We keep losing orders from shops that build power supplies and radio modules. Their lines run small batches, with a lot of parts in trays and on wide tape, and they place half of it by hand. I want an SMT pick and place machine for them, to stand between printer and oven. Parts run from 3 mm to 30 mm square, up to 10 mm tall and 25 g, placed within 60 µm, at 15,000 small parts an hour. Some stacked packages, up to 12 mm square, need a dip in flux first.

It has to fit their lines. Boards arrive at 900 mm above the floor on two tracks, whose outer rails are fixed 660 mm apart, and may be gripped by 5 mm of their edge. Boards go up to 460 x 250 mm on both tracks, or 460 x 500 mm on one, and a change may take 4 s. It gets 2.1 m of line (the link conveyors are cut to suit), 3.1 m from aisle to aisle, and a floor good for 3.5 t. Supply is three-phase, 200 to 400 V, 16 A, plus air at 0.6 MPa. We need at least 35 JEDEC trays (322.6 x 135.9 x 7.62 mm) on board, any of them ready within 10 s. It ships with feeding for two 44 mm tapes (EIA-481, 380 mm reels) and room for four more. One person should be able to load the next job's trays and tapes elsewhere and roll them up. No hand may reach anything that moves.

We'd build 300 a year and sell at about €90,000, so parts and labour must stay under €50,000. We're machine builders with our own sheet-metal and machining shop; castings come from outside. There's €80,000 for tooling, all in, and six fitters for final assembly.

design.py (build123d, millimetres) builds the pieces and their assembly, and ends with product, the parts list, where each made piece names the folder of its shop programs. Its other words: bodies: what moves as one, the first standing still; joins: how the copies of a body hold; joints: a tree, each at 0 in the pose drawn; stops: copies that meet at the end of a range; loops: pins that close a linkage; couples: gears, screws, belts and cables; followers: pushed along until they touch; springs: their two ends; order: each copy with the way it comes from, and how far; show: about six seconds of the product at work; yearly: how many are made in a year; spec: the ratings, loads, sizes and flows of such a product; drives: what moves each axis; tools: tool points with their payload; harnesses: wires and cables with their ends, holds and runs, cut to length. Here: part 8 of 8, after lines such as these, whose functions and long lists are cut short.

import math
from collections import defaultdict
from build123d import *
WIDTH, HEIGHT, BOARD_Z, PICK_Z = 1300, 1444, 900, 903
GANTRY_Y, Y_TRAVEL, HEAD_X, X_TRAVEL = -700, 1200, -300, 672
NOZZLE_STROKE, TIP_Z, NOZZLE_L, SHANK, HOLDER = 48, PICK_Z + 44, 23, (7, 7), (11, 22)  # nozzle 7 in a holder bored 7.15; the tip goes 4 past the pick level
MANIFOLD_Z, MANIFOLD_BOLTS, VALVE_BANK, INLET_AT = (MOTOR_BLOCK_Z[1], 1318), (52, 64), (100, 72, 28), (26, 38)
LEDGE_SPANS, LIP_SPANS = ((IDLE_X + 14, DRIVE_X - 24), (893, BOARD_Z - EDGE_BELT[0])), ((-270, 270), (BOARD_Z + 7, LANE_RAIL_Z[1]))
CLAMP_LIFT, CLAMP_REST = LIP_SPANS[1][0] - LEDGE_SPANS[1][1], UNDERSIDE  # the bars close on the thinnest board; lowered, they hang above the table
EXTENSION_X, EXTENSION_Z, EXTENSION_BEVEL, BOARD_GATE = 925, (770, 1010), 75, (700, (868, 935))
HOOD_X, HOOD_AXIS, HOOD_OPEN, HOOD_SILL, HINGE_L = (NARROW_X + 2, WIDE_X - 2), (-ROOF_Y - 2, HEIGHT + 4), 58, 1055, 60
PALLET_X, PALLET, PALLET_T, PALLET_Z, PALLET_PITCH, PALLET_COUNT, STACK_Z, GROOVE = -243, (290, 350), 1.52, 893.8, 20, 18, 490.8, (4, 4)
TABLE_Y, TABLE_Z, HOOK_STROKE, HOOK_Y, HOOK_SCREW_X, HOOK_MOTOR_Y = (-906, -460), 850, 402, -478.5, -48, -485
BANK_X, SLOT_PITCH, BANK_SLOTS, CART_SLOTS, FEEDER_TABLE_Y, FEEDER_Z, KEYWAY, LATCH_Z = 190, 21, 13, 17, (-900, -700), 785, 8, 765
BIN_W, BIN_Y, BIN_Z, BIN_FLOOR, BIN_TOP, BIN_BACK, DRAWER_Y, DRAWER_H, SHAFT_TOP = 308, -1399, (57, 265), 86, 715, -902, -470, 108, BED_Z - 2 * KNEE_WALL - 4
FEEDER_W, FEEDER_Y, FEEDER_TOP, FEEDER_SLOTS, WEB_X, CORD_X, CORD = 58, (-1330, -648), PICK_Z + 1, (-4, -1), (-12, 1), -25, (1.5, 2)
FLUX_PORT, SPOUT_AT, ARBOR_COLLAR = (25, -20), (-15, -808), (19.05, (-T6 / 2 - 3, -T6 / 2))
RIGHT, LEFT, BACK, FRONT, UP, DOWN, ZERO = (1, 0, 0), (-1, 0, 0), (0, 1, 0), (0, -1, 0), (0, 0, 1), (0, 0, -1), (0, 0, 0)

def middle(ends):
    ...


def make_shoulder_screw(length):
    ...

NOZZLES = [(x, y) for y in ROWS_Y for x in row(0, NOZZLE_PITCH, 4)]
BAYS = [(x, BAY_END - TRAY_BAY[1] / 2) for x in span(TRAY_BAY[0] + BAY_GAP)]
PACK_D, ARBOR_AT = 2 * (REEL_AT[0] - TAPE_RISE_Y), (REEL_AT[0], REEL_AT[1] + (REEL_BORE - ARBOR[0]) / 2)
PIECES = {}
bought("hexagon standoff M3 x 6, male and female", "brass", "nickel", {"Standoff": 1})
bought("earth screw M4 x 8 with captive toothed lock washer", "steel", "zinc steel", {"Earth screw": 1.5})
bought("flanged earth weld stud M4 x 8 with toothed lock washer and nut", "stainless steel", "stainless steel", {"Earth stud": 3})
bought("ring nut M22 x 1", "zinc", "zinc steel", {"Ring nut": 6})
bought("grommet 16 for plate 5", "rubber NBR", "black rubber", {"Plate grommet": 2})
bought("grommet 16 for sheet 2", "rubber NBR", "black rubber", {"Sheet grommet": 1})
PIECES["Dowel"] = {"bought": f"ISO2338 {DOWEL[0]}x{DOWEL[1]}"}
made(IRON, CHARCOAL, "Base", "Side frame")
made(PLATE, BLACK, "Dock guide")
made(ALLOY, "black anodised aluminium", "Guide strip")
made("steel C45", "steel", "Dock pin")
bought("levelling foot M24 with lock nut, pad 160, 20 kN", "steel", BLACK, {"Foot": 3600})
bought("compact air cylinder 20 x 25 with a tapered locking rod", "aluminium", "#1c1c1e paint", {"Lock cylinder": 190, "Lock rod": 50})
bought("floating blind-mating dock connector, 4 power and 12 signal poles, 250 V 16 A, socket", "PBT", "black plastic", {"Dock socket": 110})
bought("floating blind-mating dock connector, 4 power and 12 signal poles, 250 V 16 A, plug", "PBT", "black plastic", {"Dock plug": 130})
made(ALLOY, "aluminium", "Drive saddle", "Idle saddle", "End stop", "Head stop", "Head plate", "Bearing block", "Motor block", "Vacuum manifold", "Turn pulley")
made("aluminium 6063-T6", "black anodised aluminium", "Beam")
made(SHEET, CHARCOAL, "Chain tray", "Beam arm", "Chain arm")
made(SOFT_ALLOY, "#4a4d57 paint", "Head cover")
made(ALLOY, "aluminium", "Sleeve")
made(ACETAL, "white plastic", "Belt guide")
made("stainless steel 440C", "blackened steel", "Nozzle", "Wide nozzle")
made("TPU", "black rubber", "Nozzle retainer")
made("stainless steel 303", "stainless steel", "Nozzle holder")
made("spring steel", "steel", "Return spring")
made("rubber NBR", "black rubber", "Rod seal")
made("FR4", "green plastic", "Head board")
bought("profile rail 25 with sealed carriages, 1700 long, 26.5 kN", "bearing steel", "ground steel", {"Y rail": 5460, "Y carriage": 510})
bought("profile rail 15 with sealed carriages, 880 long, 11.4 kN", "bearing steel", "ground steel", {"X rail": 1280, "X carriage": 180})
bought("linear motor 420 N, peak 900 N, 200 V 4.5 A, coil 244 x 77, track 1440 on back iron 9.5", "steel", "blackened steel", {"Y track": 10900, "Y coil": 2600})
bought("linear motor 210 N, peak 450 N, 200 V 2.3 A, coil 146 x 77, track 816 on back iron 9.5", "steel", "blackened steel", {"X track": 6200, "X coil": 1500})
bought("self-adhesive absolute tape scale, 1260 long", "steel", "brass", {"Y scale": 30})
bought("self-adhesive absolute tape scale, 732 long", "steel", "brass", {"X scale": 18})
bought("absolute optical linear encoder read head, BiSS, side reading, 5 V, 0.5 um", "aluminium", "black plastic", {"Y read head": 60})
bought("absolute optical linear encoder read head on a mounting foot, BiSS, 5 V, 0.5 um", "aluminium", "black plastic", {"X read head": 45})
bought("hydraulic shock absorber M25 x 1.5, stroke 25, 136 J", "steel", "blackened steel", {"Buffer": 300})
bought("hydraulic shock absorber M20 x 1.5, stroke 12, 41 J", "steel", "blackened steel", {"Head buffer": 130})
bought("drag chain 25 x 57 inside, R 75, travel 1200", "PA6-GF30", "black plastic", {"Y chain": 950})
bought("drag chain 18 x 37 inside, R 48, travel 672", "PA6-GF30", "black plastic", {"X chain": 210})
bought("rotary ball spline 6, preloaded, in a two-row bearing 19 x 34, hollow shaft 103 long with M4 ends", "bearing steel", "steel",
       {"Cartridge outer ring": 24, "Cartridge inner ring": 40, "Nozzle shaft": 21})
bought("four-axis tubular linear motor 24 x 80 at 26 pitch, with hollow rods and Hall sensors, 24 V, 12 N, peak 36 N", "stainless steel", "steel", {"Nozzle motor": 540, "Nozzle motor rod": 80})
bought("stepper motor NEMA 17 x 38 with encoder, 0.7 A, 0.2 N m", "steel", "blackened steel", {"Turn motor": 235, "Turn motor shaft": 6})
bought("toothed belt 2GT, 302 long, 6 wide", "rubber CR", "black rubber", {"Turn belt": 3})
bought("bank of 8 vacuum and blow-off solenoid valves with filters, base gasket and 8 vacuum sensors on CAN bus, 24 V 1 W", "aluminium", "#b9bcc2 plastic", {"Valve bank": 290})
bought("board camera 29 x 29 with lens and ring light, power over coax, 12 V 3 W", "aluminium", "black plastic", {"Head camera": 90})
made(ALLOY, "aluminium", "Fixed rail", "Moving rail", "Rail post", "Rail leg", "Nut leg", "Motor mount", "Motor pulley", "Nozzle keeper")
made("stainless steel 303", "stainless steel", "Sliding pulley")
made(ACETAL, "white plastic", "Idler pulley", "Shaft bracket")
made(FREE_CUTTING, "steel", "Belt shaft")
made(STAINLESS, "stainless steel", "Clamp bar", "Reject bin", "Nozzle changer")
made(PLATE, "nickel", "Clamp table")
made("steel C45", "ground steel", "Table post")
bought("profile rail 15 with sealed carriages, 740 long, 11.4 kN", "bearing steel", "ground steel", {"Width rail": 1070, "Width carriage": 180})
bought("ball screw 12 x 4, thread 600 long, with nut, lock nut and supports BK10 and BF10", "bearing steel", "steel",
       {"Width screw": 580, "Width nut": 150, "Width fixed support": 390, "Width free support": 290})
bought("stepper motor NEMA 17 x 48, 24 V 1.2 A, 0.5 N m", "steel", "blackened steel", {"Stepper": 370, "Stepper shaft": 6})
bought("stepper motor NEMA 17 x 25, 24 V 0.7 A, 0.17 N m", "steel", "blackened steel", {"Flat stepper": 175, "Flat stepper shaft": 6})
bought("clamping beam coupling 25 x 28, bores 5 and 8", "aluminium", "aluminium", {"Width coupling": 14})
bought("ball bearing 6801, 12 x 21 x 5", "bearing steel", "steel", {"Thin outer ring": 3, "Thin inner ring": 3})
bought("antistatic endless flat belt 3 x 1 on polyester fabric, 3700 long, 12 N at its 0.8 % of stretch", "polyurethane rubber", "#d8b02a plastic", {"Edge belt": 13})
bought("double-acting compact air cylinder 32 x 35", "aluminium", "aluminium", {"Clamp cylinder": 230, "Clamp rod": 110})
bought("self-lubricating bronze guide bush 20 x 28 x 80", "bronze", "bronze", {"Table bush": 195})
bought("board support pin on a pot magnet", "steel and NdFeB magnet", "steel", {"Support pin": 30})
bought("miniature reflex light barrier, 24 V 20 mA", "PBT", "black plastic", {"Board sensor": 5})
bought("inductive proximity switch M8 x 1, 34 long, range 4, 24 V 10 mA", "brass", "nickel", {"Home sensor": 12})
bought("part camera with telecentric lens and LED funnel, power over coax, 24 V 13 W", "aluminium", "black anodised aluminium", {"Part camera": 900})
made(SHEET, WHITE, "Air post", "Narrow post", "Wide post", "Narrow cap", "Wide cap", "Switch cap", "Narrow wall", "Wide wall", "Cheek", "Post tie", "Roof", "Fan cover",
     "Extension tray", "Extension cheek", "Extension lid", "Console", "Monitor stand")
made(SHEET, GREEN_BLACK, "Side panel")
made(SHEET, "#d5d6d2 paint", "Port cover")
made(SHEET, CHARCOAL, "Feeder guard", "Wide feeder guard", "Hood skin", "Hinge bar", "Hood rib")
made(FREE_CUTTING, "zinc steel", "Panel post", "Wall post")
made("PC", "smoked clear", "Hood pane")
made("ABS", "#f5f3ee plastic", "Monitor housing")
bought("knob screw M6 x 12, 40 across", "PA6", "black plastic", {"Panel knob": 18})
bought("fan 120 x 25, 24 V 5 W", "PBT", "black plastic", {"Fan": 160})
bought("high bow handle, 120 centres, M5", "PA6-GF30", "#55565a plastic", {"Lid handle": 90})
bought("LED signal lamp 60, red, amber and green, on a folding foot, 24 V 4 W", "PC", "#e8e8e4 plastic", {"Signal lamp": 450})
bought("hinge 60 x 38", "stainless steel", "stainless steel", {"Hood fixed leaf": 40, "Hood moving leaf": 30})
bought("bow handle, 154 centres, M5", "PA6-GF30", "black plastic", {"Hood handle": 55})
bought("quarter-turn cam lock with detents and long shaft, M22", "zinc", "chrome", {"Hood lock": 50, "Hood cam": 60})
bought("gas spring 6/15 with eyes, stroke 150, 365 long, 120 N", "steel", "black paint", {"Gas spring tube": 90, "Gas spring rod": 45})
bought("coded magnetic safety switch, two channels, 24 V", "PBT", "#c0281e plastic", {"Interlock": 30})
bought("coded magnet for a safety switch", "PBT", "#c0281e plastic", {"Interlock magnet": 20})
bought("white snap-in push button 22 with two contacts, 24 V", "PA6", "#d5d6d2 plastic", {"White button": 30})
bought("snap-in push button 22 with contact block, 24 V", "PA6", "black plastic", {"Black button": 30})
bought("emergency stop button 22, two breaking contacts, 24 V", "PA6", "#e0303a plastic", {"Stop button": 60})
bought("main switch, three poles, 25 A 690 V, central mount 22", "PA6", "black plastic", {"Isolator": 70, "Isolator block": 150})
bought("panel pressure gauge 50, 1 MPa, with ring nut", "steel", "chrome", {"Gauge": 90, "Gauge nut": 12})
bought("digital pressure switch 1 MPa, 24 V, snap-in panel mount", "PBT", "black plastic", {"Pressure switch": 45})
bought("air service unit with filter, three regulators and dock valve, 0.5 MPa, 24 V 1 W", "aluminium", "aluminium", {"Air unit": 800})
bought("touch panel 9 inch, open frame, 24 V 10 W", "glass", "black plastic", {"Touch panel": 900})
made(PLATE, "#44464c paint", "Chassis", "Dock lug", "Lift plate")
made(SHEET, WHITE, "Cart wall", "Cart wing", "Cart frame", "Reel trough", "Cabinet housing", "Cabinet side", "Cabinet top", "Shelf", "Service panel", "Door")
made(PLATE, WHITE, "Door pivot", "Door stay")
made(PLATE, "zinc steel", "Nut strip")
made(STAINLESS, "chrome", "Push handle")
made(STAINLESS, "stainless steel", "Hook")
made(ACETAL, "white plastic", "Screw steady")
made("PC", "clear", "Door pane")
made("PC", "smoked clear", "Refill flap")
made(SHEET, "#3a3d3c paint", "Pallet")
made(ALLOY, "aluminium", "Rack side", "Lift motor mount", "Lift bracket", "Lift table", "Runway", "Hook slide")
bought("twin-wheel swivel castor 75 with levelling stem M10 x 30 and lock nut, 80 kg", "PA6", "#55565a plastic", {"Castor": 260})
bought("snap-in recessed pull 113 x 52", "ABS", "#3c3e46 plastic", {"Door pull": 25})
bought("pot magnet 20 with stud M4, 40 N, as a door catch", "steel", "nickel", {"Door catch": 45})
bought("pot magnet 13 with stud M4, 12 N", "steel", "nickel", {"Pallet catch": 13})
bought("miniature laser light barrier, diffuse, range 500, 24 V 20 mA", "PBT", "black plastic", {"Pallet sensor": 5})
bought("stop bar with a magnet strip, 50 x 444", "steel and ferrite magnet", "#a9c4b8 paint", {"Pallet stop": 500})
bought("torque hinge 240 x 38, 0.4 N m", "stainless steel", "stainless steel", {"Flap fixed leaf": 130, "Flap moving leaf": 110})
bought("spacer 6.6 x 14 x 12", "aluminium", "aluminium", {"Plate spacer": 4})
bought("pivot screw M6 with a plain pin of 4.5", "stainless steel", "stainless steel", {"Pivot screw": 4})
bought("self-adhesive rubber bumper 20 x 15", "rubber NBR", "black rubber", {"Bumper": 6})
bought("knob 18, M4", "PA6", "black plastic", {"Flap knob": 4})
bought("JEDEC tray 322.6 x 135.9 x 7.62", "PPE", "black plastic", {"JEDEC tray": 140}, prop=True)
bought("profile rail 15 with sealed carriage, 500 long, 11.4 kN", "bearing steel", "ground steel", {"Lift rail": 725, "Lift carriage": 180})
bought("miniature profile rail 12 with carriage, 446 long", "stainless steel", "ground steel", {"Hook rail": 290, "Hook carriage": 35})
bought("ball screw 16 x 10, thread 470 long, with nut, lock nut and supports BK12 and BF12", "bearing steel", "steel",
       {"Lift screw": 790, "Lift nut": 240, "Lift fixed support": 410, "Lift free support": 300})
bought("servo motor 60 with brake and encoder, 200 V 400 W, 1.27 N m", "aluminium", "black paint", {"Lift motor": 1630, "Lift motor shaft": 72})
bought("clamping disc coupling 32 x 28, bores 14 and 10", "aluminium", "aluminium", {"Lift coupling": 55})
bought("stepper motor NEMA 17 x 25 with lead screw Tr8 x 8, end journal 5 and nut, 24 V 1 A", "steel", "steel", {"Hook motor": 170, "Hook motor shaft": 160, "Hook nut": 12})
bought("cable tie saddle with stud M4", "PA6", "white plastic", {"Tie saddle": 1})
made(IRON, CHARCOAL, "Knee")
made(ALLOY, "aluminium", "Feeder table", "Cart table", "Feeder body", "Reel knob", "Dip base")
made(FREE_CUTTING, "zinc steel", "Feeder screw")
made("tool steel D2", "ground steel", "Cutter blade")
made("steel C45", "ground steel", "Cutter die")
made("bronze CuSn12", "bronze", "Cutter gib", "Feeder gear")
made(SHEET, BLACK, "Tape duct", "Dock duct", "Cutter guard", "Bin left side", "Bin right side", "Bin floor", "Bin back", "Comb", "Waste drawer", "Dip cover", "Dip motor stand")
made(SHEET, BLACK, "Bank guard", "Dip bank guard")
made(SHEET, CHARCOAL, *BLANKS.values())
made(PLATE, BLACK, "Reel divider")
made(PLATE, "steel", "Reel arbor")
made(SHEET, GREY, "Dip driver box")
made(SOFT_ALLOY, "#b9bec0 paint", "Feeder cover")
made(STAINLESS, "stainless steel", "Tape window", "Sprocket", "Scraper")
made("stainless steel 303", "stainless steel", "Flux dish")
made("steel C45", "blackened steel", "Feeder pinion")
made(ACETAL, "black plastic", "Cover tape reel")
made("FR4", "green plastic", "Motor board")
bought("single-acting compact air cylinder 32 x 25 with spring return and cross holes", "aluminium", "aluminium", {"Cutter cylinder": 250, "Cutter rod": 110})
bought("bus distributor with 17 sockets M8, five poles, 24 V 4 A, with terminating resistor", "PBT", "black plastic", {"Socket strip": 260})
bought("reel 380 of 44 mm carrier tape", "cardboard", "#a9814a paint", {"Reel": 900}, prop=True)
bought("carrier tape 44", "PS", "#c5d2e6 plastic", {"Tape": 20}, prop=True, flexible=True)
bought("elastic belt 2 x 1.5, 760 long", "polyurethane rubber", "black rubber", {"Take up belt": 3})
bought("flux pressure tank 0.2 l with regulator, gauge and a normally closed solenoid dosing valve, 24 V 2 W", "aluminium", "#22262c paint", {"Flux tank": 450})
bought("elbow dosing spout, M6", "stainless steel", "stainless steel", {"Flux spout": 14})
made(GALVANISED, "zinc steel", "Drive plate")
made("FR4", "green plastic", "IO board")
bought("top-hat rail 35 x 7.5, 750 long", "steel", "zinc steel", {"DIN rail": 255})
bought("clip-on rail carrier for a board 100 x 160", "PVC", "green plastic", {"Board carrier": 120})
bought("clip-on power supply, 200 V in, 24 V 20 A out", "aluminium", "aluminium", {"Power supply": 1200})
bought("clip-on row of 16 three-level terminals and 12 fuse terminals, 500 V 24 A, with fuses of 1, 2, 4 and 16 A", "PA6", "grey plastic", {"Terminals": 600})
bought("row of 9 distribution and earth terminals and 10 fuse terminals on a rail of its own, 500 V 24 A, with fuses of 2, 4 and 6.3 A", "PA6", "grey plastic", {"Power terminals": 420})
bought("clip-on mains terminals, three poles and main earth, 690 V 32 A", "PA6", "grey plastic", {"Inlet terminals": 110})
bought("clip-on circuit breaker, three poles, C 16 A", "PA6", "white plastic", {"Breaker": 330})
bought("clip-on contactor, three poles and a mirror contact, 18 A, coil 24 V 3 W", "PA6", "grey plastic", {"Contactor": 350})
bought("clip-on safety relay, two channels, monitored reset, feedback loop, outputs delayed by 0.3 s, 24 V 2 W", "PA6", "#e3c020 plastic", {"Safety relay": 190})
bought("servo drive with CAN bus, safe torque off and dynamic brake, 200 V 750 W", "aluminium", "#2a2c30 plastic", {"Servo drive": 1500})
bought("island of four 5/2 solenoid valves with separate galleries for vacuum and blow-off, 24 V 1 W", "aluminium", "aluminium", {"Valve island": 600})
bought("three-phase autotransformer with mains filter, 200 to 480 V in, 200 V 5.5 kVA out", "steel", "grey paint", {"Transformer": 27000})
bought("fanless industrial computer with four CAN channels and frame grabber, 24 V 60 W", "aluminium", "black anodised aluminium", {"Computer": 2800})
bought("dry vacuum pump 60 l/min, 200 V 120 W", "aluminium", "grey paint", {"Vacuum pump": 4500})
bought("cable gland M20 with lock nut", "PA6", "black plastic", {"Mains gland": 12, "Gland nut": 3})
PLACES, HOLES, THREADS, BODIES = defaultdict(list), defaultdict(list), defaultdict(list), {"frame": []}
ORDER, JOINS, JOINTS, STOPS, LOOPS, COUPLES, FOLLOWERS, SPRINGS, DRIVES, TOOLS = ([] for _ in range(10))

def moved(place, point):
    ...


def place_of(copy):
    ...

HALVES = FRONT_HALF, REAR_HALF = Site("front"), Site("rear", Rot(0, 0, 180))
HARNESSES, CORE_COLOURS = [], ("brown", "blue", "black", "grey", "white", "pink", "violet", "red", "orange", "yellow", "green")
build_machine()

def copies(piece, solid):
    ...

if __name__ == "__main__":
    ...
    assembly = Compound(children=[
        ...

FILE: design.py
        *copies("Shoulder screw 8x25", make_shoulder_screw(25)),  # Shoulder screw 8x25
        *copies("Shoulder screw 8x50", make_shoulder_screw(50)),  # Shoulder screw 8x50
    ])

FIRST_NOZZLE = HEAD_X + NOZZLES[0][0], GANTRY_Y + NOZZLES[0][1]
SHOW = [
    {"move": {"front gantry": 100, "front head": 20, "rear gantry": 380, "rear head": 330, "front clamp": CLAMP_REST + CLAMP_LIFT, "front belt": 720, "front feeder motor": 300}, "seconds": 0.8},
    {"move": {"front nozzle 1 lift": PICK_Z - TIP_Z, "rear turn 1": 90}, "seconds": 0.3},
    {"move": {"front nozzle 1 lift": 0}, "seconds": 0.3},
    {"move": {"front gantry": 660, "front head": 480, "front turn 1": 90, "rear gantry": 90, "rear head": 560, "front hook": -HOOK_STROKE}, "seconds": 1.1},
    {"move": {"front nozzle 1 lift": LIP_SPANS[1][0] + 1 - TIP_Z, "front flux dish": 180}, "seconds": 0.3},
    {"move": {"front nozzle 1 lift": 0}, "seconds": 0.3},
    {"move": {"front gantry": 0, "front head": 0, "rear gantry": 620, "rear head": 200, "front hook": 0}, "seconds": 1},
    {"move": {"front hood lock": 90, "front tray lift": -300}, "seconds": 0.7},
    {"move": {"front hood": HOOD_OPEN, "front door": 90}, "seconds": 1.4},
]

product = {
    "name": "SMT pick and place machine with tray cabinet", "yearly": 300,
    "pieces": {name: {**entry, **({"threads": THREADS[name]} if THREADS[name] else {})} for name, entry in PIECES.items()},
    "bodies": BODIES, "joins": JOINS, "joints": JOINTS, "stops": STOPS, "loops": LOOPS, "couples": COUPLES, "followers": FOLLOWERS, "springs": SPRINGS,
    "drives": DRIVES, "tools": TOOLS, "order": ORDER, "show": SHOW,
    # Mains, 3 x 200 V 14.4 A with all drives at their rating: gland, inlet terminals, main switch, breaker C 16, transformer, second breaker C 16.
    # L1 to L3 go straight on to the power terminals, for the vacuum pump and the front 24 V 20 A supply (+24VL).
    # T1 to T3 lie behind both contactors: a servo drive each for the X and Y motors ("gantry") and for the tray lift with its brake ("dock", "cabinet", "lift motor"),
    #   and the rear 24 V 20 A supply (+24V). Each 200 V branch leaves the power terminals by fuses: 6.3 A to drives and supplies, 4 A to docks, 2 A to the pump.
    # +24VL: safety relay, contactor coils, computers with cameras, touch panels ("monitor"), the logic of drives, boards and valve banks, fans, lamp, sensors, buttons
    #   and the dock locks' valves, which lock without current.
    # +24V: head boards for nozzle motors, turning motors and vacuum valves; IO boards for belt and width motors and valves; motor boards for feeders, flux dish and pallet hook.
    # +24VF lies behind a resettable fuse of 0.35 A on a head or motor board, for the thin wires to the vacuum valves and to the flux tank's valve ("dosing valve").
    # Each 24 V line leaves by a fuse terminal: 16 A across to the other bay, 4 A to computers, heads, tape banks and the IO boards' +24V, 2 A to docks, 1 A to the rest.
    # Each computer has a terminated CAN channel for its bay, one for its head, one for its dock and one for its tape bank.
    # Stop buttons and the switches of hoods, cabinet door and refill flap ("safety", "dock") lie in series in both channels of the safety relay. It brakes the drives at once,
    #   and after 0.3 s takes their torque off and drops both contactors. It closes again only by a reset button, and only if both mirror contacts are shut.
    # Earth: the inlet's earth terminal has a wire each to base, transformer, the main switch's shell and the earth terminals; these bond rails and drive plates,
    #   and have wires to drives, side panels, and the cabinet's chassis, housing and service panel.
    # Air, 0.5 MPa: air unit, valve islands, and from there board clamps (up and down), tape cutters, dock locks and the flux tank's regulator.
    #   Blow-off, 0.05 MPa, has a regulator and hoses of its own.
    # Vacuum: pump, islands, chains, valve banks, nozzles.
    # J8 of each IO board takes the handshake cable of the line.
    "harnesses": HARNESSES,
    "spec": {"size": [2 * EXTENSION_X, -2 * BIN_Y, None], "grams": 3000000, "volts": 200, "watts": 5000,
             "loads": [{"on": "Push handle-1", "newtons": 300, "way": BACK}, {"on": "End stop-1", "newtons": 5200, "way": FRONT},
                       {"on": "Head stop-1", "newtons": 3100, "way": LEFT}, {"on": "Hook-1", "newtons": 65, "way": FRONT}],
             "flows": [{"of": "air", "bar": 0.6, "in": (*FIRST_NOZZLE, TIP_Z + 1), "out": (*FIRST_NOZZLE, MANIFOLD_Z[1] - 1), "bore": 0.7}],
             "mates": [["Nozzle-1", "nozzle 7"], ["Nozzle holder-1", "nozzle holder 7"], ["Pallet-1", "tray bay", moved(place_of("Pallet-1"), (*BAYS[0], PALLET_T)), UP],
                       ["Reel arbor-1", "reel arbor", (BANK_X + SLOT_PITCH * middle(FEEDER_SLOTS) + ARBOR_COLLAR[1][0], *ARBOR_AT), LEFT]]},
}
